**Hand-over after customer visit: benchtop turbo pumping station**

The customer equips university and industrial labs with small vacuum chambers of up to 10 litres. Their users want one box on the bench: clamp the chamber on top, press a button, get high vacuum. We expect 300 stations a year. It is a middle-priced instrument, so cost matters, but reliability comes first.

**Vacuum**
- Inlet on top, facing up: DN 63 ISO-K.
- At least 50 l/s for nitrogen, and below 1e-5 mbar within an hour.
- Clean, dry gases only. No oil vapour in the chamber and no oil mist in the room. Some labs will pipe the exhaust away.

**Use**
- Buttons for start, reduced speed, heating and venting.
- Runs for days on end at 10 to 30 °C. Service no more often than every 8,000 hours.
- The flange is baked to 90 °C by the customer's jacket, 60 mm high and up to 350 W. It clips round the neck below the flange and is powered from the station.
- The flange carries an 8 kg chamber. A hose pulling sideways on the flange with 60 N must not tip the station.

**Size and supply**
- At most 360 mm wide and 750 mm deep with the cord plugged in. Inlet at most 440 mm above the bench.
- At most 30 kg. Two people lift it, one at the front and one at the back.
- 230 V wall socket. With the inlet closed, no finger may reach live or moving parts. No splash protection needed.
- Their service partner tests control units as 3 U plug-ins to IEC 60297. Ours must come out at the front in that form, with the chamber left in place.

**Our means**
Sheet-metal shop, saws, lathes, mills up to five axes, grinding, welding, balancing, a clean room and leak testing. Regular suppliers do castings, forgings, extrusions, mouldings, springs, printed parts, plating, painting and circuit boards.

**Design reasoning**

**What the vacuum figures ask for**

A DN 63 inlet leaves room for a rotor about 65 mm across. At 90,000 rpm a tip radius of 32.5 mm moves at 9425 rad/s × 0.0325 m = 306 m/s, about two thirds of the mean speed of nitrogen molecules. The first disc offers an annulus from radius 14 to 32.5, or 27 cm². An open hole of that area passes 27 × 11.8 = 320 l/s, so the pump must keep one molecule in six to reach 50 l/s. I estimate 56 l/s for the pump with no grid and 20 mm less neck. The grid above the rotor lets about three molecules in four through, which acts like 320 × 0.75/0.25 = 960 l/s in series. The 20 mm of neck that the chamber's clamps need act like another 1350 l/s. That leaves 1/(1/56 + 1/960 + 1/1350) = 51 l/s, a thin margin, still to be measured.

Oil mist rules out a rotary vane backing pump, so I take a diaphragm pump. Each head sweeps about 27 cm³ with 1.9 cm³ dead. One stage therefore stalls near 1013 × 1.9/27 = 71 mbar, and two in series near 5 mbar. Blades alone cannot work against 5 mbar, so I put a drag stage below them. I estimate that it holds about 17 mbar.

At 1400 rpm the first head sweeps 2.3 m³/h, or 0.63 l/s. A 10 litre chamber falls from 1000 to 10 mbar in 10/0.63 × ln 100 = 73 s at full sweep, and longer in practice. The hour is left for outgassing.

**Where things stand in the box**

Side by side, the backing pump (222 mm over its elbows) and the turbo with its valve and socket (about 162 mm) need 384 mm. The limit is 360, so they stand one behind the other: controls in front, backing pump in the middle, turbo at the rear.

The turbo does not hang from the lid. It stands on a 2.5 mm steel shelf screwed to the rear panel and, through a leg, to the tray. Chamber loads bypass the 1.2 mm lid, which lifts off over the 95 mm flange through a 116 mm hole. The flange face stands 98 mm above the lid, leaving 86 mm of neck for the jacket and for the clamps that hook under the flange. With 20 mm less, a 60 mm jacket would leave the clamps only 6 mm, too little for common claws. I lengthen the neck itself: the shelf cannot rise, as the rear fan sits only 4 mm above it, and spacers under the turbo would lift its plugs, valve and hose as well.

A 26 kg station with feet 138 mm from its centre line tips when pulled at the flange with about 26 × 9.81 × 138/410 = 86 N. That takes the centre of mass as central; it could lie 42 mm off before 60 N tipped the station.

**The rotor and what holds it**

Six bladed discs and a drag rotor sit on one 14 mm shaft. Two ball bearings would put an oiled one on the chamber side. Active magnetic bearings need sensors and amplifiers that a middle-priced station cannot carry. I use three pairs of concentric magnet rings at the top and one oiled hybrid ball bearing at the bottom, on the foreline side. The magnets run with a 0.5 mm radial gap. A dry safety bearing inside the shaft has only 0.2 mm, so it touches first. The turning rings stand 0.3 mm high, which I estimate preloads the ball bearing with 27 N. Two fine nuts set this through the inlet.

An open inlet would expose the blades. A grid of 0.5 mm stainless sheet therefore lies on the star that carries the fixed rings, held by the flange's ledge and the two nuts. Its openings are 5.6 mm wide, too small for a finger, and lie 15.5 mm above the blades and 6 mm above the turning hub.

The drag sleeve could be carbon fibre bonded to a hub. In one piece of 7075-T6 its hoop stress is ρv² = 2810 × 257² = 185 MPa, against a yield of about 500 MPa when cold, and there is no bond to qualify. The stress where the web joins the sleeve, and creep at running heat, must still be worked out. The price is growth: 185/71,700 × 27.25 = 0.07 mm on the radius. I therefore turn the grooved stators with gaps of 0.25 mm inside and 0.4 mm outside, and both come to about 0.3 at speed.

Discs and drag rotor are turned from 7075-T6, and the blades are milled on five axes. Twelve half rings of 0.5 mm aluminium with raised vanes go in from the sides, so the balanced rotor is never taken apart. Seven turned spacers hold them, under a wave spring.

The housing and the inlet flange are stainless turnings, welded from inside. The stack bore and the seat of the bearing star are finished after welding, from the foot, so that both share one axis. The motor runs inside the vacuum and every seal is static. The housing's O-ring, 2 mm thick in a 1.5 mm gland, is squeezed 25 %. Vent gas enters between the two drag passages, away from the oil.

**A backing pump that must start and not shake the chamber**

Two opposed heads share one throw of 4 mm, so with equal pressure in both, the air's push cancels. The worst start has one head evacuated. The diaphragm's effective area is about 3,585 mm², so 0.1 N/mm² gives 359 N, and 4 mm of throw makes 1.4 Nm. With the mains 10 % low, a motor's torque falls with the square of the voltage. One that starts with 1.6 Nm would then give 1.3 Nm, too little to start against one evacuated head. At least 1.43/0.81 = 1.8 Nm is needed, plus friction. I take a motor that starts with 2 Nm, which leaves 2 × 0.81 − 1.43 = 0.19 Nm for friction at low mains, and this start is to be tested. It may draw at most 1.4 A when running, so that the jacket keeps its 350 W.

The pump stands on a 3 mm steel skid and four soft rubber mounts. It bounces at about 14 Hz and runs at 23 Hz, so about 1/((23.3/14)² − 1) = 0.56 of the shaking force still reaches the tray. Softer mounts would pass on less but let it sway further. How far this shakes the chamber is to be measured before release.

The crankcase is sawn from an extrusion with the 70 mm bore already in it. At 18.8 kg/m and 36 m a year that is some 680 kg, enough to order a profile for. Rods, heads and covers are milled or turned.

**Controls and mains**

The rack is 42 steps wide. The drive takes 21 and two blank plates close the rest. Its three plugs face the empty bay, so service removes the blanks, pulls the plugs and slides the drive out between two guides. The chamber stays where it is.

A bought 24 V, 150 W supply feeds the turbo drive (100 W), the fans and the valve. At 24 V the motor winding cannot pass 96,000 rpm, whatever the controller does. Two solid-state relays switch the backing motor and the heater outlet. The 4 A fuse, less 1 A for the supply and at most 1.4 A for the backing motor, leaves 1.6 A × 230 V = 368 W for the jacket.

**Making 300 a year**

The cabinet's sheet parts and the inlet grid are lasered and, where needed, bent, without press tools. The tray stays bare galvanised for earthing, and the visible panels are powder coated. Buttons, dust cap and diaphragms are moulded. Bearings, magnets, motors, fans, fittings and seals are bought.

**Putting it together**

The drag rotor and discs are stacked hot, the chilled shaft drops through in one stroke, and a nut clamps the pack. Magnets follow, then balancing in two planes. Inner stator and motor are shrunk into the base, then come outer stator, rotor, lower bearing, vane halves and spacers by turns, and last the housing with its star and grid. Supply, relays and looms go on the open tray, followed by turbo, backing pump, front and rear panels, drive, blanks, covers and lid.

**Check against the brief**

- Inlet DN 63 ISO-K, facing up: met.
- 50 l/s: to be tested with the grid in the inlet, estimate 51, a thin margin.
- 1e-5 mbar in an hour: to be tested.
- No oil: the backing pump is dry, and the one oiled bearing lies below the drag stage. Chamber cleanliness to be tested. The exhaust has a G 1/8 port that takes a pipe in place of the silencer.
- Four functions: each has its button; to be tested once the controller has its firmware.
- Continuous running at 10 to 30 °C: to be tested.
- 8,000 hours: to be tested. It is 670 million strokes for the diaphragms.
- 90 °C bake: seals are FKM and the magnets a 150 °C grade; to be tested on the whole pump. The station has no sensor at the flange, so we must ask the customer whether the jacket has its own thermostat.
- Jacket: power not shown. At 230 V, 368 W is only 5 % above the need, on an assumed 1 A for the supply. With the mains 10 % high, a 350 W jacket draws 1.1 × 350/230 = 1.67 A, more than the 1.6 A left, so the inlet, itself rated 4 A, must give way to one with a higher rating and a larger fuse. Whether that also bears the backing motor's start with the jacket on is to be tested. The neck is 86 mm long, which leaves 86 − 60 = 26 mm under the flange for the chamber's clamps; their fit with the jacket on is to be tested.
- 8 kg chamber: sag of the shelf to be tested.
- 60 N sideways: met by calculation, tipping at about 86 N.
- Width: met, 322 mm over the cover screws.
- Depth: met, 654 mm from front lip to the end of the cord's plug, which leaves 96 mm for the cord to bend.
- Inlet height: met, 410 mm.
- Mass: met by estimate, about 26 kg.
- Lifting: the front has a bent lip and the rear a recessed grip. Even 250 N on the lip gives 250 × 23/250 mm³ = 23 MPa. The lip itself is strong enough, as DC01 yields at 140 MPa or more; its weld studs, the front panel and the rear grip are to be lift-tested.
- 230 V socket: met for the voltage; the cord's wall plug is still to be chosen.
- Fingers: met with cap or chamber on. The 20 mm gap round the neck lets air out but also admits a finger, so the protection is only IP10. Nothing live or moving is within reach there: the rear fan, the nearest moving part, has a guard with 5.5 mm openings. With the inlet open, the grid above the rotor keeps a finger off the blades.
- 3 U drive, out at the front: met for the plate, 128.4 mm high and 21 steps wide, and its screws, 122.5 mm apart. In the partner's rack, too, the space to its left must be free for the plugs. Whether it is, and which plugs that rack has, must be asked of the partner.
- Cost: not costed.

One matter outside the brief stays open: whether the 2.5 mm housing wall contains a burst rotor must be proved before the first sale.

design.py (build123d, millimetres) builds the pieces and their assembly, and ends with product, the parts list, where each made piece names the folder of its shop programs. Its other words: bodies: what moves as one, the first standing still; joins: how the copies of a body hold; joints: a tree, each at 0 in the pose drawn; holds_by: the pair that keeps a setting, or hand, or load; loose: taken away before the rest moves; flexible: thin and springy; stops: copies that meet at the end of a range; loops: pins that close a linkage; order: each copy with the way it comes from, and how far; show: about six seconds of the product at work; along: threaded on before the wire is fixed; slings: cloth or cord fast to two bodies; in_place: wound, tied or threaded where it sits; limbs: a latch, tab or flap that bends as part of its piece; carries: the load of its use; yearly: how many are made in a year; spec: the ratings, loads, sizes and flows of such a product; harnesses: wires and cables with their ends, holds and runs, cut to length; tolerances: datums, sizes and fits that matter, by piece. Part 1 of 3:

FILE: design.py
"""Benchtop turbomolecular pumping station: cabinet, drive unit, turbo-drag pump and two-stage diaphragm pump."""
from math import atan2, cos, degrees, hypot, radians, sin, tan

from build123d import *


# ---- Cabinet
WIDTH, DEPTH, BOTTOM, TOP = 312, 585, 15, 310.5  # over the end panels
SHEET, SKIN, TRAY_T, BEND_R = 1.5, 1.2, 2, 1.5
FOLD, TRAY_FOLD, TRAY_NOTCH = 24, 18, (6, 26)
LID_W, SKIRT, SET_BACK, LID_HOLE = 315.6, 14.5, 0.5, 116
COVER_Z = (18, 295.5)
SCREW_IN, LID_SCREW_X, SIDE_SCREW_Z = 9, 137, (29, 281)
FOOT_X, FOOT_IN, FOOT_D, TRAY_SCREW_X = 138, 14, (20, 24), 60
TURBO_X, TURBO_Y, INLET_Z = -45.5, 171.5, 410
FLOOR = BOTTOM + SHEET + TRAY_T
FAN, FAN_T, FAN_PITCH, FAN_Z, FRONT_FAN, GUARD_T = 80, 25, 71.5, 262, (102, -225), 1.5  # both fans blow inward
SLOT_W, SLOT_PITCH, VENT_L, VENTS_AT = 5, 8, 60, [(95, 198), (95, 262)]  # the air leaves here and round the neck
MAINS_AT, MAINS_CUT, MAINS_PITCH = (95, 90), (28, 48), 40  # IEC 60320 C14
HEATER_AT, HEATER_CUT = (-95, 90), (32.5, 24.5)  # IEC 60320 F outlet for a heating jacket
GRIP_AT, GRIP_CUT, GRIP_PITCH, EXHAUST_AT, BULKHEAD = (0, 150), (100, 34), 116, (25, 70), 14
EARTH_AT, FRONT_EARTH, LID_EARTH, SIDE_EARTH = (95, 150), (-110, 60), (125, 235), (0, 120)  # studs on bare metal
TRAY_EARTHS = [(110, 277), (-130, -10), (130, 10), (98, -277)]  # rear, left, right, front
WASHER_T, STUD_FOOT = 0.5, 0.8
SUPPLY, SUPPLY_AT, SUPPLY_PITCH = (97, 159, 30), (90, 150), (55, 78)
RELAY, RELAYS_AT, RELAY_PITCH = (44, 58, 23), [(96, -130), (-95, 200)], 47.5  # backing pump, heater
SHELF, SHELF_T, SHELF_PITCH, SHELF_IN, BASE_PITCH, SERVICE_HOLE = (170, 180), 2.5, 130, 15, (70, 44), 54

# ---- Rack: IEC 60297, 3 U
RACK_Z, STEP, PLATE_H, PLATE_T, PLATE_GAP, ROWS = 227, 5.08, 128.4, 2.5, 0.4, 122.5
WIDE, NARROW, DRIVE = 14, 7, 21
RACK_W = (WIDE + NARROW + DRIVE) * STEP
PLATE_X = {WIDE: (WIDE * STEP - RACK_W) / 2, NARROW: -NARROW * STEP / 2, DRIVE: (RACK_W - DRIVE * STEP) / 2}
BEZEL_W, BEZEL_H, BEZEL_GAP, LIP, LIP_ANGLE, LIP_R = 240, 158, 0.5, 30, 45, 20
RAIL, RAIL_Y, RAIL_HOLE, STUD_PITCH, WINDOW = (228, 20, 4), 67.5, 6, (210, 142), (216, 128)
COLLAR_D, COLLAR_T, SINK = 6.6, 1.5, 5.6

# ---- Drive unit
POST_PITCH = (92.4, 90.4)
BUTTON, BUTTON_HOLE, BUTTON_H, BUTTON_PROUD, LATCHED = 12, 12.8, 10, 4, 2
BUTTONS = [(-32.3, -34 + 20 * k) for k in range(4)]  # power, standby, heater, vent
LAMP_X, LAMP_HOLE = (-17.3, 18.8), 3.2
GREEN_LAMPS = [(LAMP_X[0], y) for x, y in BUTTONS[:3]] + [(LAMP_X[1], 5), (LAMP_X[1], -6)]
RED_LAMPS = [(LAMP_X[1], -15 - STEP * k) for k in range(5)]
TRIMMER = (LAMP_X[1], 35.2)
BOARD, BOARD_T, SPACERS, STACKER_AT = (100, 98), 1.6, (15, 12, 25), (0, 43)
SWITCH, STEM, STEM_IN, TRAVEL, BUTTON_WALL, CRUSH = 8.5, (3, 2.5), 2.5, 2.5, 1.2, 0.045
SUPPLY_TERMINAL, MOTOR_TERMINAL, OUTPUT_TERMINAL = (42, -28.5), (42, -7.5), (44, 23.5)  # plug headers on the power board, facing the empty bay
CASSETTE = (102, 112, 56)
GUIDE_Y, GUIDE_TOP, GUIDE_L = CASSETTE[1] / 2 + 0.5, 78, 55  # the cassette slides between two guides
PANEL_BOARD_Z = -SPACERS[0] - BOARD_T
POWER_BOARD_Z = PANEL_BOARD_Z - SPACERS[1]
CASSETTE_Z = POWER_BOARD_Z - BOARD_T - SPACERS[2] - SHEET

# ---- Turbo pump; z = 0 is the joint between base and housing
C = 0.3  # edge break: a third number in a profile chamfers that corner, a negative one rounds it
FLANGE_Z, SEAM_Z, NECK_R = 150, 100, 38  # the neck has room for a jacket of 60 and the chamber's clamps
FLANGE_R, FLANGE_T, RECESS_R, RECESS, CLAW_R, CLAW = 47.5, 12, 35, 4.5, (40, 45), 2  # DN 63 ISO-K
CAP_R, CAP_WALL, CAP_H = FLANGE_R + 0.4, 1.2, 14.5
CAP_RIBS, RIB_R, RIB_H, RIB_GRIP = 6, 0.7, 9, 0.15  # ribs that grip the flange
BORE_R, STACK_R, RING_R, LEDGE_Z, SEAM_STEP = 35.5, 35.46, 33, 123, (36.7, 1.5)
NEST_R, NEST_PLAY, NEST_STEP, NEST_SKIRT = 34.5, 0.05, 2, 1.7  # each spacer ring's skirt goes round the stator halves and the ring below
BASE_R, BASE_Z, FOOT_T, SPIGOT, BOLT_R, GLAND = 50, -42, 7, 4, 44, 1.5
PORT_Z, PORT_X, PORT_FACE, PORT_BORE, PORT_DEPTH = -11.5, 48.5, 21, 8, 11
G14, G18 = 13.16, 9.73  # ISO 228 pipe threads
PORTS = {-90: G14, 180: G18}  # outlet, vent valve
VENT_BORE, VENT_R, VENT_D = 3.5, 26.8, 3  # vent gas enters between the two drag stages
SOCKET_X, SOCKET_BORE, SOCKET_PITCH, SOCKET_FLANGE = 47, 10, 23, (20, 32, 4)
CAVITY_R, CAVITY_Z, SHROUD_R = 23, -17, (4.5, 7)  # the shroud keeps the motor's leads off the shaft and the oil in the bearing
STAGES, STAGE, STACK_Z, VANE_T, TIP_R, BLADE_T, BLADE_Z, HUB_R = 6, 9, 52, 0.5, 32.5, 0.8, 5, 10
INLET_BLADES, UPPER_BLADES, LOWER_BLADES = (16, 40, 14, 6), (18, 30, 17, 4), (18, 25, 19.5, 4)  # count, angle, root radius, height
VANES, VANE_ANGLE, VANE_R, VANE_WEB, VANE_SLIT, EYE_R = 14, 30, (17.5, 32), 1, 0.5, 14  # to a half
SLEEVE_R, SLEEVE_Z, HUB_Z, SEAT_Z = (26.5, 28), (7, 46), 42, 46
INNER_LAND, OUTER_LAND = SLEEVE_R[0] - 0.25, SLEEVE_R[1] + 0.4  # at speed the sleeve grows 0.07, and both gaps are about 0.32
STARTS, LEAD, GROOVE_W, OUTER_GROOVE, INNER_GROOVE, GROOVE_START, RUN_OUT = 4, 32, 4, 1.5, 1, 10, (12, 1.5)
COLUMN_R, COLUMN_Z, DUCT_R, DUCT_D, DUCTS = 24, (-2, 9, 39), 19.8, 4.2, 8
MOTOR_R, MOTOR_Z, SHAFT_R, SHAFT_HEAD_R, SHAFT_HEAD_Z = 16, (10, 36), 7, 8.3, (100.5, 102.3)
ROTOR_THREAD, ROTOR_NUT_R, ROTOR_NUT_T, ROTOR_NUT_PINS = 12, 12, 4.5, 18  # M12 x 1
BALANCE_HOLES, BALANCE_DEPTH = 8, 2.6  # M2, in the rotor nut and in the rim of the inlet disc
SHRINK, KEEPER_FIT, TIGHT = 0.02, 0.03, 0.04  # interferences on the radius
FLOAT, CUSHION = 0.1, 1.2  # the ball bearing floats in three rubber rings
MAGNET_Z, MAGNET_T, FIXED_R, SPIN_R, CUP_TOP = 103.5, 3, (3, 6.5), (7, 9.5), 116.5  # poles alternate from ring to ring
OFFSET, SPRING_PACK = 0.3, 2.7  # the turning rings stand higher, for a preload of 27 N; the post nuts set this by +-0.45 against disc springs
STAR_Z, STAR_R, STAR_HUB, SPOKE, STAR_CORNER = 117.5, 35.25, 9, 3, 3.5
GRID_T, GRID_BAR, GRID_BARS, GRID_EYE = 0.5, 0.6, (30, 24, 18, 12), 2.6  # bars in each ring of openings, from the rim inward
SAFETY_Z, BEARING_Z, BUSH_Z, NUT_Z, FELT_Z, FELT_R = 96, -25, -33, -38, (-40, -34), (4.5, 10.4)
COVER_T, COVER_BOLT_R, BUSH_PINS, SAFETY_R = 4, 20.5, 20, 4.7
NUT_PILOT, NUT_THREAD, NUT_SOCKET, POST_SLOT = (5.02, 2), 8.6, (2.5, 3), (1, 1.5)
TIP_SEAT, SAFETY_SEAT, POST_TOP, WICK = 2.503, 2.003, LEDGE_Z + 6, (2.7, 3)
STUB_L, STUB_R, STUB_FLATS, STUB_END, SEAL_T = 26, 11, (19, 10), 12, 2  # G 1/4 to ISO 1179
KF_R, KF_RECESS, KF_RIM, KF_TUBE, KF_WEB, KF_TAPER = 15, (8.6, 2.5), 3, 10, 3.9, tan(radians(15))  # DN 16 ISO-KF
KF_BACK = KF_RIM + (KF_R - KF_TUBE) * KF_TAPER
STUB_BACK = STUB_L - KF_RIM - (KF_R - STUB_R) * KF_TAPER
BUSH_TOP = BEARING_Z - FLOAT
MAGNET_TOP = MAGNET_Z + 3 * MAGNET_T
TOP_DISC_Z = STACK_Z - 1 + (STAGES - 1) * STAGE
SHELF_Y, SHELF_Z = DEPTH / 2 - SHEET - SHELF[1] / 2, INLET_Z - FLANGE_Z + BASE_Z

# ---- Diaphragm pump: 8 mm of stroke sweep about 27 cm3, 2.3 m3/h at 1400 rpm; a head's z = 0 is the end of the crankcase
PUMP_X, PUMP_Y, CASE_L, CASE, CASE_CORNER, CASE_BORE, CASE_SEAT, BREATHER = 0, -30, 120, 104, 4, 70, 12, 20
THROW, ROD_Y, ROD_T, ROD_W, EYE_D, ROD_LIP, ROD_BLEND, ROD_THREAD = 4, 5.5, 10, 14, 47, (34, 1.5), 10, 13
JOURNAL, SHOULDER, CRANK_END, CRANK_BORE, DRIVE_COLLAR, SET_SCREW_SINK = 25.006, (28, 2.5), 9, 14, 17, (5.5, 9)
WEIGHT_D, WEIGHT_X, WEIGHT_Z = 38, 8, (-20, -CRANK_END - SHOULDER[1])  # balances most of what turns with the throw
BIG_END, BIG_END_W, ROD_SEAT, CRANK_WASHER_T = 37, 7, 36.97, 3  # bearing 6805 in a P7 seat, tight to 85 C
DIAPHRAGM_R, FREE_R, DISC_R, DIAPHRAGM_T, PLY_T, SUPPORT_T, KEY_PINS, KEY_HOLE = 46, 41, 26, 2, 0.4, 4, 18, (2.5, 1.3)
NIP, NIP_R, DISC_T, TOP_GAP, SHIM = 1.6, 9, 3, 0.25, 0.3  # shims are chosen to set the top gap
ROCK, DISC_GAP, EDGE_R = 0.35, 0.8, 1  # the rocking rod lifts the rim of its disc so far
HEAD_R, HEAD_T, LID_T, HEAD_BOLTS, DOWEL_X = 56, 14, 16, 72, 44
VALVE_Y, VALVE_D, VALVE_SEAT, VALVE_EYE, VALVE_T, VALVE_NIP, TONGUE, VALVE_LIFT, FLAP_LIFT, VALVE_BORE = 14.5, 18, 18.4, 13, 1, 0.8, (9, 4), 1.5, 7.5, 5
EAR_AT, EAR_D, VALVE_GROOVE = 8.5, 4, (11.5, 13.5, 1.15)  # an ear sets each flap's direction, an O-ring seals round it
EXIT_Y = VALVE_Y + 3.5  # gas leaves a valve under the root of its tongue
DRIVE_FLANGE, DRIVE_BOLTS, DRIVE_SPIGOT, DRIVE_HOLE, DRIVE_L = 90, 73.5, (83, 2.5), 30, 150  # motor with a flange 90 square
SKID, SKID_Y, CASE_BOLTS, MOUNT_PITCH, MOUNT = (100, 250, 3), -45, (40, 76), (76, 226), (20, 25, 15)  # bounce and roll 14 Hz
TUBE, TUBE_WALL, TUBE_R, TUBE_RISE, ELBOW_Z, ELBOW_SEAT, ELBOW_THREAD = 8, 1, 24, 66, 13, 8, 6.5
ROD_L = CASE_L / 2 - SUPPORT_T - SHIM
DRIVE_END = 1 - CASE / 2 - CRANK_END
SQUEEZE = DIAPHRAGM_T - NIP
PUMP_Z = FLOOR + MOUNT[1] + SKID[2] + CASE / 2
ELBOW_X = CASE_L / 2 + HEAD_T + LID_T + ELBOW_Z
TUBE_SPAN = hypot(2 * ELBOW_X, 2 * ROD_Y + VALVE_Y - EXIT_Y)

# ---- Wiring: mains runs along the rear and the right side, 24 V along the left; a hold is (x, y, heading of the wires)
LOOM_X, CABLE_X, DECK_X, RISER_X, REAR_Y, CROSS_Y, FRONT_Y = 145, -112, -110, -120, 265, -168, -250
TRAY_TIES = {"outlet": (-40, REAR_Y, 0), "rear": (42, REAR_Y, 0), "right 1": (LOOM_X, 241, -90), "right 3": (LOOM_X, 55, -90), "right 4": (LOOM_X, -50, -90),
             "psu": (25, 205, -90), "shelf": (-40, 150, 0), "left 1": (-LOOM_X, 120, 90), "left 2": (-LOOM_X, 55, 90), "left 3": (-LOOM_X, -75, 90),
             "left 4": (-LOOM_X, -200, 90), "skid 1": (-62, CROSS_Y, 180), "skid 2": (62, CROSS_Y, 180), "front": (-75, FRONT_Y, 0), "fan": (20, FRONT_Y, 0)}
GUIDE_TIES = {"bay": (-90, -278, 180), "jacket": (-76, -246, -45)}  # on the lower rack guide
SHELF_TIES = {"deck 1": (DECK_X, 140, 90), "deck 2": (DECK_X, 255, 90)}
RISER_TIES = {"riser 1": (RISER_X, 75, 90), "riser 2": (RISER_X, 175, 90)}  # on the shelf's leg, by x and z
LEG_TIES = {"leg 1": (18, 160, 0), "leg 2": (-92, 98, 90)}  # saddles hold the turbo's cable off the leg's edge
CLIPS = {"clip 1": (CABLE_X, 30, -90), "clip 2": (CABLE_X, -118, -90), "clip 3": (LOOM_X, -138, -90)}
PAD, PAD_AT = 12.5, (-135, 100)  # stuck on, where a screw has no room or would show: beside the supply, behind the front panel
REACH, CLIP_REACH, HOLD_W, SADDLE_T, BRIDGE, TUNNEL = 10, 14.5, 10, 2, (8, 5), (5, 1.6)  # a screw stands its reach beside the wires
TIE_SLOT, TIE_PITCH, CABLE_D, CLIP_T = (6, 3), 8, 7.5, 1.2
TAB, TAB_ANGLE, LUG_R, LUG_T, FLAG_Z = (10, 6.3, 0.8), 30, 4.5, 0.8, 33  # tabs 6.3 x 0.8 to IEC 61210; ring terminals M4
LUG_L, BARREL, BARREL_Z = 14, (5, 8), 2.2
INLET_TABS, OUTLET_TABS = {"L": (7, -4), "N": (-7, -4), "PE": (0, 14)}, {"L": (-7, -4), "N": (7, -4), "PE": (0, 4)}
STRIP, STRIP_AT, POLE_PITCH = (68, 15, 14), Pos(9.5, 72, 7), 9.5
POLES = {name: STRIP_AT * Pos((3 - k) * POLE_PITCH, 0, STRIP[2] / 2) for k, name in enumerate(("L", "N", "PE", "0V spare", "0V", "24V", "24V spare"))}  # the supply's screws
LOAD_POLES, INPUT_POLES = ({pin: Pos(s * 13, y, RELAY[2]) for pin, s in zip(pins, (1, -1))} for pins, y in (("12", 11), ("34", -11)))  # a relay's screws
SOCKET_MOUTH, VALVE_SOCKET, GLAND_AT, GLAND_L, FAN_LEAD = 22, (0, 23, 30), (25, 58, DRIVE_L / 2), 22, (-FAN / 2, -25, 8)

# Pitch and tap drill of each thread; clearance holes; holes for self-clinching nuts
THREAD = {2: (0.4, 1.6), 2.5: (0.45, 2.05), 3: (0.5, 2.5), 4: (0.7, 3.3), 5: (0.8, 4.2), 6: (1, 5), G18: (0.907, 8.8), G14: (1.337, 11.8)}
CLEAR, CLINCH = {2.5: 2.9, 3: 3.4, 4: 4.5, 5: 5.5, 6: 6.6}, {3: (4.2, 6.3, 1.5), 4: (5.4, 7.9, 2), 5: (6.4, 8.7, 2)}
BASE = (Align.CENTER, Align.CENTER, Align.MIN)
HANG = (Align.CENTER, Align.CENTER, Align.MAX)
FLIP = Rot(X=180)


# ---- Places and features that recur
def grid(pitch, at=(0, 0), z=0):
    return [Pos(at[0] + i * pitch[0] / 2, at[1] + j * pitch[1] / 2, z) for i in (-1, 1) for j in (-1, 1)]


def circle(r, count, z=0, start=0):
    return [Rot(Z=start + 360 * k / count) * Pos(r, 0, z) for k in range(count)]


def each(frames, places, then=Pos()):
    return [frame * place * then for frame in frames for place in places]


def headed(holds, frame=Pos()):
    return {name: frame * Pos(x, y) * Rot(Z=heading) for name, (x, y, heading) in holds.items()}


def holes(places, d, depth=None):
    with Locations(*places):
        Hole(d / 2, depth)


def tapped(places, d, depth):
    pitch, core = THREAD[d]
    holes(places, d, depth)
    holes(places, core, depth + 3 * pitch)


def half_section(points):
    with BuildSketch() as sketch:
        Polygon(*[p[:2] for p in points], align=None)
        for r, z, size in (p for p in points if len(p) == 3):
            (chamfer if size > 0 else fillet)(sketch.vertices().sort_by_distance((r, z))[0], abs(size))
    return Plane.XZ * sketch.face()


def turned(points):
    with BuildPart() as part:
        revolve(half_section(points), Axis.Z)
    return part.part


def ring(inner, outer, low, high, edge=0):
    return [(r, z, edge) if edge else (r, z) for r, z in ((inner, low), (outer, low), (outer, high), (inner, high))]


def folded(points, t, r=BEND_R):
    """Section of a bent sheet that lies to the left of its outer line."""
    with BuildSketch() as sketch:
        with BuildLine():
            FilletPolyline(*points, radius=r + t)
            offset(amount=t, side=Side.LEFT)
        make_face()
    return sketch.face()


def channel(width, fold, t, r=BEND_R):
    return folded([(-width / 2, fold), (-width / 2, 0), (width / 2, 0), (width / 2, fold)], t, r)


def vents(places, t):
    with BuildSketch(mode=Mode.PRIVATE) as slots:
        with Locations(*places):
            with GridLocations(0, SLOT_PITCH, 1, 8):
                SlotOverall(VENT_L, SLOT_W)
    extrude(slots.sketch, t, mode=Mode.SUBTRACT)


def tie_slots(places, t):
    with BuildSketch(mode=Mode.PRIVATE) as slots:
        with Locations(*places):
            with GridLocations(0, TIE_PITCH, 1, 2):
                SlotOverall(*TIE_SLOT)
    extrude(slots.sketch, t, mode=Mode.SUBTRACT)


def pan(width, height, t):
    """A panel on z = 0 with all four edges folded up."""
    with BuildPart() as part:
        extrude(Plane.XZ * channel(width, FOLD, t, t), height / 2 - 2 * t, both=True)
        extrude(Plane.YZ * channel(height, FOLD, t, t), width / 2 - 2 * t, both=True)
    return part.part


# On an end panel: x across, y up from its middle, z into the cabinet; each place looks outward
MIDDLE, HALF_H = (TOP + BOTTOM) / 2, (TOP - BOTTOM) / 2
LID_SCREWS = [Pos(s * LID_SCREW_X, HALF_H, SCREW_IN) * Rot(X=-90) for s in (-1, 1)]
SIDE_SCREWS = [Pos(s * WIDTH / 2, z - MIDDLE, SCREW_IN) * Rot(Y=s * 90) for s in (-1, 1) for z in SIDE_SCREW_Z]
FEET = [Pos(s * FOOT_X, -HALF_H, FOOT_IN) * Rot(X=90) for s in (-1, 1)]
TRAY_SCREWS = [Pos(s * TRAY_SCREW_X, -HALF_H, FOOT_IN) * Rot(X=90) for s in (-1, 1)]
FAN_AT = Pos(TURBO_X, FAN_Z - MIDDLE)
MAINS, HEATER, GRIP, EXHAUST, EARTH, *VENTS = [Pos(x, z - MIDDLE) for x, z in (MAINS_AT, HEATER_AT, GRIP_AT, EXHAUST_AT, EARTH_AT, *VENTS_AT)]
FAN_SCREWS = grid((FAN_PITCH, FAN_PITCH))
REAR_SCREWS = [place * Pos(s * pitch / 2, 0) * FLIP for place, pitch in ((MAINS, MAINS_PITCH), (HEATER, MAINS_PITCH), (GRIP, GRIP_PITCH)) for s in (-1, 1)]
REAR = Pos(0, DEPTH / 2, MIDDLE) * Rot(X=90)
FRONT = Rot(Z=180) * REAR
ENDS = [FRONT, REAR]
# On the tray
MOUNTS = grid(MOUNT_PITCH, (PUMP_X, PUMP_Y + SKID_Y))
SHELF_X = [s * SHELF_PITCH / 2 for s in (-1, 1)]
LEG_SCREWS = [Pos(TURBO_X + x, SHELF_Y - SHELF[1] / 2 - SHELF_IN) for x in SHELF_X]
SADDLE_SCREW, CLIP_SCREW = Pos(0, -REACH), Pos(0, -CLIP_REACH)
SUPPLY_SCREWS = grid(SUPPLY_PITCH, SUPPLY_AT)
RELAY_SCREWS = [Pos(x, y + s * RELAY_PITCH / 2) for x, y in RELAYS_AT for s in (-1, 1)]
TRAY_NUTS = grid((2 * FOOT_X, DEPTH - 2 * FOOT_IN)) + grid((2 * TRAY_SCREW_X, DEPTH - 2 * FOOT_IN))
# On the shelf: z points down; toward its leg, then toward the rear panel
SHELF_SCREWS = [Pos(x, s * SHELF[1] / 2, SHELF_IN) * Rot(X=-90 * s) for s in (-1, 1) for x in SHELF_X]
# On the rack: z = 0 is the face of the rails
PLATE_SCREWS = {n: [-n * STEP / 2 + 1.5 * STEP, n * STEP / 2 - 1.5 * STEP] for n in (WIDE, DRIVE)} | {NARROW: [0]}
RAIL_TAPS = [PLATE_X[n] + x for n in (WIDE, NARROW, DRIVE) for x in PLATE_SCREWS[n]]
RAIL_THREADS = [Pos(x, ROWS / 2 - RAIL_Y) for x in RAIL_TAPS]
RAIL_HOLES = [Pos(s * STUD_PITCH[0] / 2, STUD_PITCH[1] / 2 - RAIL_Y) for s in (-1, 1)]
# On the pumps
HOUSING_BOLTS = circle(BOLT_R, 4, start=45)
STATOR_PIN, VENT_HOLE = Pos(0, 32.6, SPIGOT), Pos(-VENT_R, 0, SPIGOT)
UPPER_BALANCE = circle((SPIN_R[1] + INLET_BLADES[2]) / 2, BALANCE_HOLES, CUP_TOP - TOP_DISC_Z)
LOWER_BALANCE, ROTOR_NUT_HOLES = (circle(ROTOR_NUT_PINS / 2, count, HUB_Z, start) for count, start in ((BALANCE_HOLES, 0), (2, 180 / BALANCE_HOLES)))
BUSH_HOLES = circle(BUSH_PINS / 2, 2, BUSH_Z)
KEY_HOLES = circle(KEY_PINS / 2, 2, NIP + DISC_T)
ROD_END = Pos(ROD_L, 0, 0) * Rot(Y=90)
SET_SCREW = Pos(WEIGHT_X + WEIGHT_D / 2, 0, sum(WEIGHT_Z) / 2) * Rot(Y=90)
COVER_BOLTS = circle(COVER_BOLT_R, 4, BASE_Z, 45)
PORT = {a: Rot(Z=a) * Pos(PORT_X, 0, PORT_Z) * Rot(Y=90) for a in PORTS}
SOCKET = Pos(SOCKET_X, 0, PORT_Z) * Rot(Y=90)
SOCKET_SCREWS = each([SOCKET], circle(SOCKET_PITCH / 2, 2, start=90))
HEADS = [Rot(Z=a) * Pos(CASE_L / 2, -ROD_Y, 0) * Rot(Y=90) for a in (180, 0)]  # first stage, second stage
HEAD_SCREWS = grid((HEAD_BOLTS, HEAD_BOLTS))
SUCTION, DELIVERY, SUCTION_EXIT, DELIVERY_EXIT = Pos(0, -VALVE_Y), Pos(0, VALVE_Y), Pos(0, -EXIT_Y), Pos(0, EXIT_Y)
FLAP_SEATS, DOWEL = [SUCTION * Rot(Z=-90), DELIVERY * Rot(Z=90)], Pos(DOWEL_X, 0)
DRIVE_FACE, CASE_BACK = (Pos(0, s * CASE / 2, 0) * Rot(X=-90 * s) for s in (-1, 1))
DRIVE_SCREWS = grid((DRIVE_BOLTS, DRIVE_BOLTS))


# ---- Cabinet
def end_panel():
    with BuildPart() as part:
        add(pan(WIDTH, TOP - BOTTOM, SHEET))
        holes(LID_SCREWS + SIDE_SCREWS, CLINCH[5][0], 2 * SHEET)
        holes(FEET + TRAY_SCREWS, CLEAR[5], 2 * SHEET)
    return part.part


def make_front_panel():
    with BuildPart() as part:
        add(end_panel())
        with Locations((0, RACK_Z - MIDDLE)):
            Box(*WINDOW, 4 * SHEET, mode=Mode.SUBTRACT)
        holes(grid(STUD_PITCH, (0, RACK_Z - MIDDLE)), CLEAR[4])
    return part.part


def make_rear_panel():
    with BuildPart() as part:
        add(end_panel())
        vents([FAN_AT, *VENTS], SHEET)
        with BuildSketch():
            for place, size in ((MAINS, MAINS_CUT), (HEATER, HEATER_CUT), (GRIP, GRIP_CUT)):
                with Locations(place):
                    RectangleRounded(*size, 1)
        extrude(amount=SHEET, mode=Mode.SUBTRACT)
        holes(each([FAN_AT], FAN_SCREWS), CLEAR[4])
        holes(REAR_SCREWS, CLINCH[3][0])
        holes([EXHAUST], BULKHEAD + 0.5)
        holes([EARTH], 4)
        holes([Pos(TURBO_X + x, SHELF_Z - SHELF_IN - MIDDLE) for x in SHELF_X], CLEAR[5])
    return part.part


def make_tray():
    length = DEPTH - 2 * (BEND_R + SHEET + 1)
    with BuildPart() as part:
        extrude(Plane.XZ * channel(WIDTH, TRAY_FOLD, TRAY_T, TRAY_T), length / 2, both=True)
        with Locations(*grid((WIDTH, DEPTH))):
            Box(2 * TRAY_NOTCH[0], 2 * TRAY_NOTCH[1], 2 * TRAY_FOLD, mode=Mode.SUBTRACT)
        holes(TRAY_NUTS + LEG_SCREWS, CLINCH[5][0])
        holes(RELAY_SCREWS + each(headed(TRAY_TIES).values(), [SADDLE_SCREW]) + each(headed(CLIPS).values(), [CLIP_SCREW]), CLINCH[4][0])
        holes(MOUNTS, CLEAR[6])
        holes(SUPPLY_SCREWS, CLEAR[3])
        vents([FRONT_FAN], TRAY_T)
        holes(each([Pos(FRONT_FAN)], FAN_SCREWS), CLEAR[4])
        holes(TRAY_EARTHS, 4)
    return part.part


def make_lid():
    with BuildPart() as part:
        extrude(Rot(Y=180) * (Plane.XZ * channel(LID_W, SKIRT, SKIN)), DEPTH / 2 - SET_BACK, both=True)
        holes([Pos(TURBO_X, TURBO_Y)], LID_HOLE)
        holes(grid((2 * LID_SCREW_X, DEPTH - 2 * SCREW_IN)), CLEAR[5])
    return part.part


def make_side_cover():
    low, high = COVER_Z
    with BuildPart() as part:
        with BuildSketch():
            with Locations((0, (low + high) / 2)):
                RectangleRounded(DEPTH - 2 * SET_BACK, high - low, 1)
        extrude(amount=SKIN)
        holes([Pos(s * (DEPTH / 2 - SCREW_IN), z) for s in (-1, 1) for z in SIDE_SCREW_Z], CLEAR[5])
    return part.part


def make_turbo_shelf():
    under_pump = (0, TURBO_Y - SHELF_Y)
    with BuildPart() as part:
        add(pan(*SHELF, SHELF_T))
        holes([Pos(under_pump)], SERVICE_HOLE)
        holes(grid(BASE_PITCH, under_pump), CLEAR[5])
        holes(SHELF_SCREWS, CLINCH[5][0], 2 * SHELF_T)
        tie_slots([Pos(TURBO_X - x, y - SHELF_Y) * Rot(Z=heading) for x, y, heading in SHELF_TIES.values()], SHELF_T)
    return part.part


def make_shelf_leg():
    high = SHELF_Z - FLOOR
    with BuildPart() as part:
        extrude(Plane.YZ * folded([(0, FOLD), (0, 0), (high - 2 * SHELF_T, 0)], SHELF_T, SHELF_T), SHELF[0] / 2, both=True)
        holes([place for x in SHELF_X for place in (Pos(x, high - SHELF_IN), Pos(x, 0, SHELF_IN) * Rot(X=90))], CLEAR[5], 2 * SHELF_T)
        face = Pos(-TURBO_X, -FLOOR)
        tie_slots(headed(RISER_TIES, face).values(), SHELF_T)
        holes(each(headed(LEG_TIES, face).values(), [SADDLE_SCREW]), CLINCH[4][0])
    return part.part


def make_bezel():
    knee = (-BEZEL_H / 2 - 1, 0)
    tip = (knee[0] - LIP * cos(radians(LIP_ANGLE)), LIP * sin(radians(LIP_ANGLE)))
    with BuildPart() as part:
        extrude(Plane.YZ * folded([tip, knee, (BEZEL_H / 2, 0)], PLATE_T, PLATE_T), BEZEL_W / 2, both=True)
        fillet([e for e in part.edges() if abs(e.length - PLATE_T) < 0.01 and e.center().Z > tip[1]], LIP_R)
        Box(RACK_W + BEZEL_GAP, PLATE_H + 2 * BEZEL_GAP, 4 * PLATE_T, mode=Mode.SUBTRACT)
    return part.part


def make_rail():
    with BuildPart() as part:
        Box(*RAIL, align=HANG)
        holes(RAIL_THREADS, 2.5)
        holes(RAIL_HOLES, RAIL_HOLE)
    return part.part


def make_rack_guide():
    with BuildPart() as part:
        extrude(Plane.YZ * folded([(GUIDE_Y, GUIDE_L), (GUIDE_Y, 0), (GUIDE_TOP, 0)], SHEET), RAIL[0] / 2, both=True)
        holes(grid(STUD_PITCH)[1::2], CLEAR[4])
        flange = Pos(0, GUIDE_Y, DEPTH / 2 - SHEET) * Rot(X=90)
        holes(each(headed(GUIDE_TIES, flange).values(), [SADDLE_SCREW]), CLINCH[4][0], 2 * SHEET)  # the lower guide carries two saddles
    return part.part


def rack_plate(steps):
    with BuildPart() as part:
        Box(steps * STEP - PLATE_GAP, PLATE_H, PLATE_T, align=BASE)
        holes([Pos(x, s * ROWS / 2) for x in PLATE_SCREWS[steps] for s in (-1, 1)], CLEAR[2.5])
    return part.part


def make_wide_blank():
    return rack_plate(WIDE)


def make_narrow_blank():
    return rack_plate(NARROW)


# ---- Drive unit
def make_faceplate():
    with BuildPart() as part:
        add(rack_plate(DRIVE))
        with Locations(*BUTTONS):
            Box(BUTTON_HOLE, BUTTON_HOLE, PLATE_T, align=BASE, mode=Mode.SUBTRACT)
        holes(GREEN_LAMPS + RED_LAMPS + [TRIMMER], LAMP_HOLE)
        with Locations(*grid(POST_PITCH, z=PLATE_T)):
            CounterSinkHole(CLEAR[2.5] / 2, SINK / 2, counter_sink_angle=90)
    return part.part


def make_button():
    inside = BUTTON_H - BUTTON_WALL
    with BuildPart() as part:
        with BuildSketch():
            RectangleRounded(BUTTON + 0.2, BUTTON + 0.2, 0.6)
        extrude(amount=BUTTON_H, taper=1)
        chamfer(part.faces().sort_by(Axis.Z)[-1].edges(), C)
        with BuildSketch():
            Rectangle(BUTTON - 2 * BUTTON_WALL, BUTTON - 2 * BUTTON_WALL)
        extrude(amount=inside, taper=1, mode=Mode.SUBTRACT)
        fillet(part.edges(Select.LAST).filter_by_position(Axis.Z, 1, inside + 0.1), 0.4)
        with BuildSketch():  # boss that grips the switch's stem
            RectangleRounded(STEM[0] + 2, STEM[1] + 2, 0.6)
        extrude(amount=inside, taper=-0.5)
        fillet(part.edges(Select.LAST).filter_by_position(Axis.Z, inside - 0.1, inside + 0.1), 0.3)
        with BuildSketch():  # socket with four crush ribs
            Rectangle(STEM[0] + 0.1, STEM[1] + 0.1)
            with Locations(*circle(STEM[0] / 2 - CRUSH, 2), *circle(STEM[1] / 2 - CRUSH, 2, start=90)):
                Rectangle(1, 1, align=(Align.MIN, Align.CENTER), mode=Mode.SUBTRACT)
        extrude(amount=STEM_IN, mode=Mode.SUBTRACT)
        with BuildSketch(Plane.XY.offset(STEM_IN)):
            Rectangle(STEM[0] - 0.4, STEM[1] - 0.2)
        extrude(amount=inside - STEM_IN, taper=0.5, mode=Mode.SUBTRACT)
        fillet(part.edges(Select.LAST).filter_by_position(Axis.Z, STEM_IN + 1, inside + 0.1), 0.3)
    return part.part


def make_board():
    with BuildPart() as part:
        Box(*BOARD, BOARD_T, align=BASE)
        holes(grid(POST_PITCH), 2.7)
    return part.part


def make_cassette():
    with BuildPart() as part:
        extrude(Plane.YZ * channel(*CASSETTE[1:], SHEET), CASSETTE[0] / 2, both=True)
        holes(grid(POST_PITCH), CLEAR[2.5])
        vents([Pos()], SHEET)
    return part.part


# ---- Turbo pump: profiles are (radius, height)
SEAM_R, WELD_Z = SEAM_STEP[0], SEAM_Z + SEAM_STEP[1]
INLET_FLANGE = [(SEAM_R + 0.02, SEAM_Z), (NECK_R, SEAM_Z, C), (NECK_R, FLANGE_Z - FLANGE_T), (FLANGE_R, FLANGE_Z - FLANGE_T, C), (FLANGE_R, FLANGE_Z, 0.5),
                (RECESS_R, FLANGE_Z, C), (RECESS_R, FLANGE_Z - RECESS), (RING_R, FLANGE_Z - RECESS), (RING_R, LEDGE_Z), (STAR_R, LEDGE_Z),
                (STAR_R, STAR_Z), (BORE_R, STAR_Z), (BORE_R, WELD_Z), (SEAM_R + 0.02, WELD_Z)]
HOUSING = [(NECK_R + 0.5, 0), (BASE_R, 0, 0.5), (BASE_R, FOOT_T, 0.5), (NECK_R, FOOT_T), (NECK_R, SEAM_Z, C), (SEAM_R, SEAM_Z), (SEAM_R, WELD_Z),
           (BORE_R, WELD_Z), (BORE_R, GLAND, C), (NECK_R + 0.5, GLAND)]  # foot, spigot and bore
PUMP_BASE = [(COLUMN_R, SPIGOT, 0.5), (COLUMN_R, COLUMN_Z[0]), (CAVITY_R, COLUMN_Z[0]), (CAVITY_R, CAVITY_Z), (SHROUD_R[1], CAVITY_Z), (SHROUD_R[1], COLUMN_Z[0]),
             (SHROUD_R[0], COLUMN_Z[0]), (SHROUD_R[0], BEARING_Z + 5 + CUSHION), (8 + FLOAT, BEARING_Z + 5 + CUSHION), (8 + FLOAT, BEARING_Z + 2.2),
             (9.15, BEARING_Z + 2.2), (9.15, BUSH_TOP), (12.3, BUSH_TOP), (12.3, BUSH_TOP - 2), (12, BUSH_TOP - 2), (12, BUSH_Z), (13, BUSH_Z),
             (13, BASE_Z + GLAND, C), (16, BASE_Z + GLAND), (16, BASE_Z), (BASE_R, BASE_Z, 0.5), (BASE_R, 0, 0.5), (STACK_R, 0), (STACK_R, SPIGOT, 0.5)]
BOTTOM_COVER = [(0, BASE_Z - COVER_T), (25, BASE_Z - COVER_T, 0.5), (25, BASE_Z, C), (12.9, BASE_Z), (12.9, FELT_Z[1], 0.5), (FELT_R[1], FELT_Z[1], C),
                (FELT_R[1], FELT_Z[0]), (0, FELT_Z[0])]
BEARING_BUSH = [(6, BUSH_Z), (12, BUSH_Z, 0.7), (12, BUSH_TOP, 0.7), (8 + FLOAT, BUSH_TOP), (8 + FLOAT, BEARING_Z - CUSHION),
                (6, BEARING_Z - CUSHION)]  # M24 x 1, tight against the base
CONE_NUT = [(0, NUT_Z), (2.75, NUT_Z), (4, BEARING_Z), (0, BEARING_Z)]
TIP_THREAD, ROTOR_THREAD_Z = (BEARING_Z - 7.5, BEARING_Z - 3), (MOTOR_Z[1] - 3, HUB_Z + 1)
SHAFT = [(0, TIP_THREAD[0]), (2, TIP_THREAD[0], 0.5), (2, TIP_THREAD[1]), (1.5, TIP_THREAD[1]), (1.5, BEARING_Z - 1.5), (TIP_SEAT, BEARING_Z - 1.5, C),
         (TIP_SEAT, BEARING_Z + 5), (4, BEARING_Z + 5), (4, 0), (5, 1), (5, ROTOR_THREAD_Z[0]), (ROTOR_THREAD / 2, ROTOR_THREAD_Z[0], 0.6),
         (ROTOR_THREAD / 2, ROTOR_THREAD_Z[1]), (5.3, ROTOR_THREAD_Z[1]), (5.3, SEAT_Z - 1), (SHAFT_R + SHRINK, SEAT_Z - 1, 0.8), (SHAFT_R + SHRINK, SHAFT_HEAD_Z[0]),
         (SHAFT_HEAD_R, SHAFT_HEAD_Z[0]), (SHAFT_HEAD_R, SHAFT_HEAD_Z[1], C), (SAFETY_R + 1, SHAFT_HEAD_Z[1]), (SAFETY_R, SHAFT_HEAD_Z[0]),
         (SAFETY_R, SAFETY_Z - 1), (0, SAFETY_Z - 1)]
ROTOR_NUT = [(ROTOR_THREAD / 2, HUB_Z - ROTOR_NUT_T), (ROTOR_NUT_R, HUB_Z - ROTOR_NUT_T), (ROTOR_NUT_R, HUB_Z, C), (ROTOR_THREAD / 2, HUB_Z)]
# Only the collar grips the shaft, clear of the web that the sleeve pulls open
DRAG_ROTOR = [(SHAFT_R + C, HUB_Z), (SLEEVE_R[0], HUB_Z, 2), (SLEEVE_R[0], SLEEVE_Z[0]), (SLEEVE_R[1], SLEEVE_Z[0], C), (SLEEVE_R[1], SLEEVE_Z[1]),
              (HUB_R + 2, SLEEVE_Z[1]), (HUB_R, SLEEVE_Z[1] + 2), (HUB_R, STACK_Z - 1), (SHAFT_R, STACK_Z - 1, C), (SHAFT_R, SEAT_Z), (SHAFT_R + C, SEAT_Z - C)]


def nested(inner, top):
    """The top of a ring of the stator stack, stepped for the skirt of the next."""
    return [(STACK_R, top - NEST_STEP, C), (NEST_R, top - NEST_STEP), (NEST_R, top, 0.2), (inner, top)]


OUTER_STATOR = [(OUTER_LAND, SPIGOT), (STACK_R, SPIGOT), *nested(OUTER_LAND, STACK_Z)]
INNER_STATOR = [(MOTOR_R - 3, COLUMN_Z[0]), (COLUMN_R + TIGHT, COLUMN_Z[0], 0.5), (COLUMN_R + TIGHT, COLUMN_Z[1]), (INNER_LAND, COLUMN_Z[1]),
                (INNER_LAND, COLUMN_Z[2]), (MOTOR_R - TIGHT, COLUMN_Z[2], 0.5), (MOTOR_R - TIGHT, MOTOR_Z[0]), (MOTOR_R - 3, MOTOR_Z[0])]
SPACER_RING = [(RING_R, 0), (NEST_R + NEST_PLAY, 0), (NEST_R + NEST_PLAY, -NEST_SKIRT, C), (STACK_R, -NEST_SKIRT), *nested(RING_R, STAGE - VANE_T)]
ROTOR_DISC = [(SHAFT_R, 0, C), (HUB_R, 0), (HUB_R, BLADE_Z), (TIP_R, BLADE_Z), (TIP_R, STAGE), (SHAFT_R, STAGE, C)]
INLET_DISC = ROTOR_DISC[:4] + [(r, z - TOP_DISC_Z, *edge) for r, z, *edge in (
    (TIP_R, TOP_DISC_Z + BLADE_Z + INLET_BLADES[3]), (INLET_BLADES[2], TOP_DISC_Z + BLADE_Z + INLET_BLADES[3]), (INLET_BLADES[2], CUP_TOP),
    (SPIN_R[1], CUP_TOP, C), (SPIN_R[1], MAGNET_Z + OFFSET), (SHAFT_HEAD_R + 0.2, MAGNET_Z + OFFSET), (SHAFT_HEAD_R + 0.2, SHAFT_HEAD_Z[0]),
    (SHAFT_R, SHAFT_HEAD_Z[0], C))]
MAGNET_KEEPER = ring(SPIN_R[0] + 0.5, SPIN_R[1] + KEEPER_FIT, MAGNET_TOP + OFFSET, CUP_TOP)
BEARING_STAR = [(FIXED_R[0], MAGNET_TOP + SPRING_PACK), (5.5, MAGNET_TOP + SPRING_PACK), (5.5, STAR_Z), (STAR_R + TIGHT, STAR_Z), (STAR_R + TIGHT, LEDGE_Z - GRID_T, 0.5),
                (FIXED_R[0], LEDGE_Z - GRID_T)]
POST_RELIEF = 2.1, (LEDGE_Z - 2, LEDGE_Z - 0.5)  # under a thread M5 x 0.5
MAGNET_POST = [(0, SAFETY_Z), (SAFETY_SEAT, SAFETY_Z, C), (SAFETY_SEAT, SAFETY_Z + 4), (2.7, SAFETY_Z + 4), (2.7, MAGNET_Z - 1.5), (4.5, MAGNET_Z - 1.5), (4.5, MAGNET_Z),
               (2.99, MAGNET_Z), (2.99, POST_RELIEF[1][0]), *[(POST_RELIEF[0], z) for z in POST_RELIEF[1]], (2.5, POST_RELIEF[1][1]), (2.5, POST_TOP, 0.4), (0, POST_TOP)]

OUTLET_STUB = [(PORT_BORE / 2, -STUB_END), (G14 / 2, -STUB_END, 1), (G14 / 2, -2.5), (5.6, -2.5), (5.6, 0), (STUB_R, 0), (STUB_R, STUB_FLATS[1]),
               (KF_TUBE, STUB_FLATS[1]), (KF_TUBE, STUB_BACK), (STUB_R, STUB_BACK), (KF_R, STUB_L - KF_RIM), (KF_R, STUB_L), (KF_RECESS[0], STUB_L),
               (KF_RECESS[0], STUB_L - KF_RECESS[1]), (PORT_BORE / 2, STUB_L - KF_RECESS[1])]


def make_inlet_flange():
    with BuildPart() as part:
        revolve(half_section(INLET_FLANGE), Axis.Z)
        revolve(half_section(ring(*CLAW_R, FLANGE_Z - FLANGE_T, FLANGE_Z - FLANGE_T + CLAW)), Axis.Z, mode=Mode.SUBTRACT)
    return part.part


def make_housing():
    with BuildPart() as part:
        revolve(half_section(HOUSING), Axis.Z)
        holes(HOUSING_BOLTS, CLEAR[5])
    return part.part


def make_dust_cap():
    skirt = CAP_H - CAP_WALL
    mouth = CAP_R + skirt * tan(radians(1))
    with BuildPart() as part:
        revolve(half_section([(0, 0), (CAP_R, 0), (mouth, -skirt), (mouth + CAP_WALL, -skirt), (CAP_R + CAP_WALL, CAP_WALL), (0, CAP_WALL)]), Axis.Z)
        fillet(part.edges().sort_by(Axis.Z)[-1], 1)
        fillet(part.edges().filter_by_position(Axis.Z, -0.1, 0.1), 0.4)
        with PolarLocations(FLANGE_R - RIB_GRIP + RIB_R, CAP_RIBS):
            Cone(RIB_R - 0.15, RIB_R, RIB_H, align=HANG)
    return part.part


def make_pump_base():
    with BuildPart() as part:
        revolve(half_section(PUMP_BASE), Axis.Z)
        tapped(HOUSING_BOLTS + grid(BASE_PITCH, z=BASE_Z), 5, 10)
        tapped(COVER_BOLTS, 4, 9)
        holes([STATOR_PIN], 1.98, 5)
        for angle, thread in PORTS.items():
            tapped([PORT[angle]], thread, PORT_DEPTH)
            with Locations(PORT[angle]):
                Cylinder(PORT_FACE / 2, 5, align=BASE, mode=Mode.SUBTRACT)
        holes([PORT[-90]], PORT_BORE, PORT_X - CAVITY_R + 2)
        holes([PORT[180]], VENT_BORE, PORT_X - VENT_R + VENT_D / 2)
        holes([VENT_HOLE], VENT_D, SPIGOT - PORT_Z)
        with Locations(SOCKET):
            Box(2 * BASE_R, BASE_R, 5, align=BASE, mode=Mode.SUBTRACT)
        holes([SOCKET], SOCKET_BORE, SOCKET_X - CAVITY_R + 2)
        tapped(SOCKET_SCREWS, 3, 7)
    return part.part


def make_bottom_cover():
    with BuildPart() as part:
        revolve(half_section(BOTTOM_COVER), Axis.Z)
        holes(COVER_BOLTS, CLEAR[4])
    return part.part


def make_bearing_bush():
    with BuildPart() as part:
        revolve(half_section(BEARING_BUSH), Axis.Z)
        holes(BUSH_HOLES, 2, 3)
    return part.part


def make_cone_nut():
    with BuildPart() as part:
        revolve(half_section(CONE_NUT), Axis.Z)
        tapped([Pos(0, 0, BEARING_Z)], 4, NUT_THREAD)
        holes([Pos(0, 0, BEARING_Z)], *NUT_PILOT)
        extrude(hex_face(NUT_SOCKET[0], NUT_Z), NUT_SOCKET[1], mode=Mode.SUBTRACT)  # the cone stays smooth for the wick
    return part.part


def make_oil_felt():
    with BuildPart() as part:
        with BuildSketch(Plane.XY.offset(FELT_Z[0])):
            Circle(FELT_R[1] + 0.3)
            Circle(FELT_R[0], mode=Mode.SUBTRACT)
            with PolarLocations(WICK[0], 2):  # tongues that press on the cone nut
                Rectangle(FELT_R[0], WICK[1], align=(Align.MIN, Align.CENTER))
        extrude(amount=FELT_Z[1] - FELT_Z[0])
    return part.part


def make_shaft():
    return turned(SHAFT)


def make_rotor_nut():
    with BuildPart() as part:
        revolve(half_section(ROTOR_NUT), Axis.Z)
        holes(LOWER_BALANCE + ROTOR_NUT_HOLES, 2)
    return part.part


def make_drag_rotor():
    return turned(DRAG_ROTOR)


def run_outs(root, ends, left):
    """Where the feather edge of each land is cut away: on the lower end, on the upper end."""
    hand, r = (-1, root + RUN_OUT[0] / 2 + 0.1) if left else (1, root - RUN_OUT[0] / 2 - 0.1)
    turn = lambda rise: 360 * (rise + GROOVE_W - 1) / LEAD
    return [circle(r, STARTS, z, GROOVE_START + hand * a) for z, a in zip(ends, (turn(0) + 4, turn(ends[1] - ends[0] - GROOVE_W) - 4))]


def grooved(profile, land, root, ends):
    """A drag stator with STARTS helical grooves: right-handed round the sleeve, left-handed inside it."""
    left = root < land
    inner, outer = (root, land + 1) if left else (land - 1, root)
    one_turn = Solid.sweep(half_section(ring(inner, outer, 0, GROOVE_W)), Wire(Helix(LEAD, LEAD, inner, lefthand=left).edges()), is_frenet=True)
    with BuildPart() as part:
        revolve(half_section(profile), Axis.Z)
        for z in range(ends[0] - GROOVE_W + 1 - LEAD, ends[1], LEAD // STARTS):
            add(Pos(0, 0, z) * Rot(Z=GROOVE_START) * one_turn, mode=Mode.SUBTRACT)
        holes(sum(run_outs(root, ends, left), []), *RUN_OUT)
    return part.part


def make_outer_stator():
    with BuildPart() as part:
        add(grooved(OUTER_STATOR, OUTER_LAND, OUTER_LAND + OUTER_GROOVE, (SPIGOT, STACK_Z)))
        holes([STATOR_PIN], 2.1, 4)
    return part.part


def make_inner_stator():
    with BuildPart() as part:
        add(grooved(INNER_STATOR, INNER_LAND, INNER_LAND - INNER_GROOVE, COLUMN_Z[1:]))
        holes(circle(DUCT_R, DUCTS), DUCT_D)
    return part.part


def bladed(profile, count, angle, root, height):
    """A rotor disc; it turns clockwise seen from the inlet, with the upper edge of each blade ahead."""
    with BuildPart() as blade:
        with Locations(Pos(TIP_R / 2 + 2, 0, BLADE_Z + height / 2) * Rot(X=-angle)):
            Box(TIP_R, 20, BLADE_T)
        revolve(half_section(ring(root - 1, TIP_R, BLADE_Z, BLADE_Z + height)), Axis.Z, mode=Mode.INTERSECT)
    with BuildPart() as part:
        revolve(half_section(profile), Axis.Z)
        revolve(half_section(ring(root, TIP_R + 1, BLADE_Z, BLADE_Z + height)), Axis.Z, mode=Mode.SUBTRACT)
        with PolarLocations(0, count):
            add(blade.part)
    return part.part


def make_inlet_disc():
    with BuildPart() as part:
        add(bladed(INLET_DISC, *INLET_BLADES))
        tapped(UPPER_BALANCE, 2, BALANCE_DEPTH)
    return part.part


def make_upper_disc():
    return bladed(ROTOR_DISC, *UPPER_BLADES)


def make_lower_disc():
    return bladed(ROTOR_DISC, *LOWER_BLADES)


VANE_PITCH = 175 / VANES
VANE_TURNS = [Rot(Z=4.5 + VANE_PITCH * k) for k in range(VANES)]


def make_stator_half():
    near, far = VANE_R
    edge = lambda x: x * tan(radians(VANE_PITCH)) - VANE_WEB  # of a window, from its vane's root
    bend = radians(VANE_ANGLE) * 1.38 * VANE_T
    with BuildPart() as vane:
        with BuildSketch(Plane.YZ.offset(near)):
            Rectangle(VANE_T, VANE_T, align=(Align.MAX, Align.MIN))
        extrude(amount=far - near)
        revolve(vane.faces().sort_by(Axis.Y)[-1], Axis((0, 0, 2 * VANE_T), (1, 0, 0)), VANE_ANGLE)
        with BuildSketch(Plane(Pos(0, 0, 2 * VANE_T) * Rot(X=VANE_ANGLE) * Pos(0, 0, -2 * VANE_T))):
            Polygon((near, 0), (far, 0), (far, edge(far) - VANE_SLIT - bend), (near, edge(near) - VANE_SLIT - bend), align=None)
        extrude(amount=VANE_T)
    with BuildPart() as part:
        with BuildSketch():
            Circle(NEST_R - 0.1)
            Circle(EYE_R, mode=Mode.SUBTRACT)
            split(bisect_by=Plane.XZ.offset(-0.15), keep=Keep.BOTTOM)
            with Locations(*VANE_TURNS):
                a, b = near - VANE_SLIT, far + VANE_SLIT
                Polygon((a, -0.3), (b, -0.3), (b, edge(b)), (a, edge(a)), align=None, mode=Mode.SUBTRACT)
        extrude(amount=VANE_T)
        with Locations(*VANE_TURNS):
            add(vane.part)
    return part.part


def make_spacer_ring():
    return turned(SPACER_RING)


def make_magnet_keeper():
    return turned(MAGNET_KEEPER)


def star_window():
    with BuildSketch() as sketch:
        Circle(RING_R)
        Circle(STAR_HUB, mode=Mode.SUBTRACT)
        with PolarLocations(0, 3, 60):
            Rectangle(2 * RING_R, SPOKE, align=(Align.MIN, Align.CENTER), mode=Mode.SUBTRACT)
        fillet(sketch.vertices(), STAR_CORNER)
    return sketch.faces().sort_by(Axis.X)[-1]


def make_bearing_star():
    with BuildPart() as part:
        revolve(half_section(BEARING_STAR), Axis.Z)
        with BuildSketch(Plane.XY.offset(STAR_Z)):
            with PolarLocations(0, 3):
                add(star_window())
        extrude(amount=LEDGE_Z - STAR_Z, mode=Mode.SUBTRACT)
    return part.part


def make_inlet_grid():
    """It lies between the bearing star and the flange's ledge and keeps fingers off the blades."""
    pitch = (RING_R - STAR_HUB + GRID_BAR) / len(GRID_BARS)
    with BuildPart() as part:
        with BuildSketch(Plane.XY.offset(LEDGE_Z - GRID_T)):
            Circle(STAR_R - 0.1)
            for k, count in enumerate(GRID_BARS):
                r = RING_R - k * pitch
                Circle(r, mode=Mode.SUBTRACT)
                Circle(r - pitch + GRID_BAR)
                with PolarLocations(r - (pitch - GRID_BAR) / 2, count):
                    Rectangle(pitch, GRID_BAR)
            Circle(GRID_EYE, mode=Mode.SUBTRACT)
        extrude(amount=GRID_T)
    return part.part


def make_magnet_post():
    with BuildPart() as part:
        revolve(half_section(MAGNET_POST), Axis.Z)
        with Locations((0, 0, POST_TOP)):
            Box(10, *POST_SLOT, align=HANG, mode=Mode.SUBTRACT)
    return part.part


def make_outlet_stub():
    with BuildPart() as part:
        revolve(half_section(OUTLET_STUB), Axis.Z)
        with Locations(*circle(STUB_FLATS[0] / 2 + 5, 2, start=90)):
            Box(10, 30, STUB_FLATS[1], align=BASE, mode=Mode.SUBTRACT)
    return part.part


def dish(z, eye=5):
    return [(eye, z - THROW), (DISC_R, z - THROW), (FREE_R, z), (DIAPHRAGM_R, z)]


DIAPHRAGM = dish(0) + dish(DIAPHRAGM_T)[::-1]
PLY = dish((DIAPHRAGM_T - PLY_T) / 2, 6) + dish((DIAPHRAGM_T + PLY_T) / 2, 6)[::-1]
SUPPORT_DISC = [(3.05, 0), (ROD_W, 0), (DISC_R - 1, SUPPORT_T - 1.7), (DISC_R - 1, SUPPORT_T - 0.2), (NIP_R + 0.6, SUPPORT_T - 0.2),
                (NIP_R, SUPPORT_T + SQUEEZE), (3.05, SUPPORT_T + SQUEEZE)]  # only its boss squeezes the diaphragm
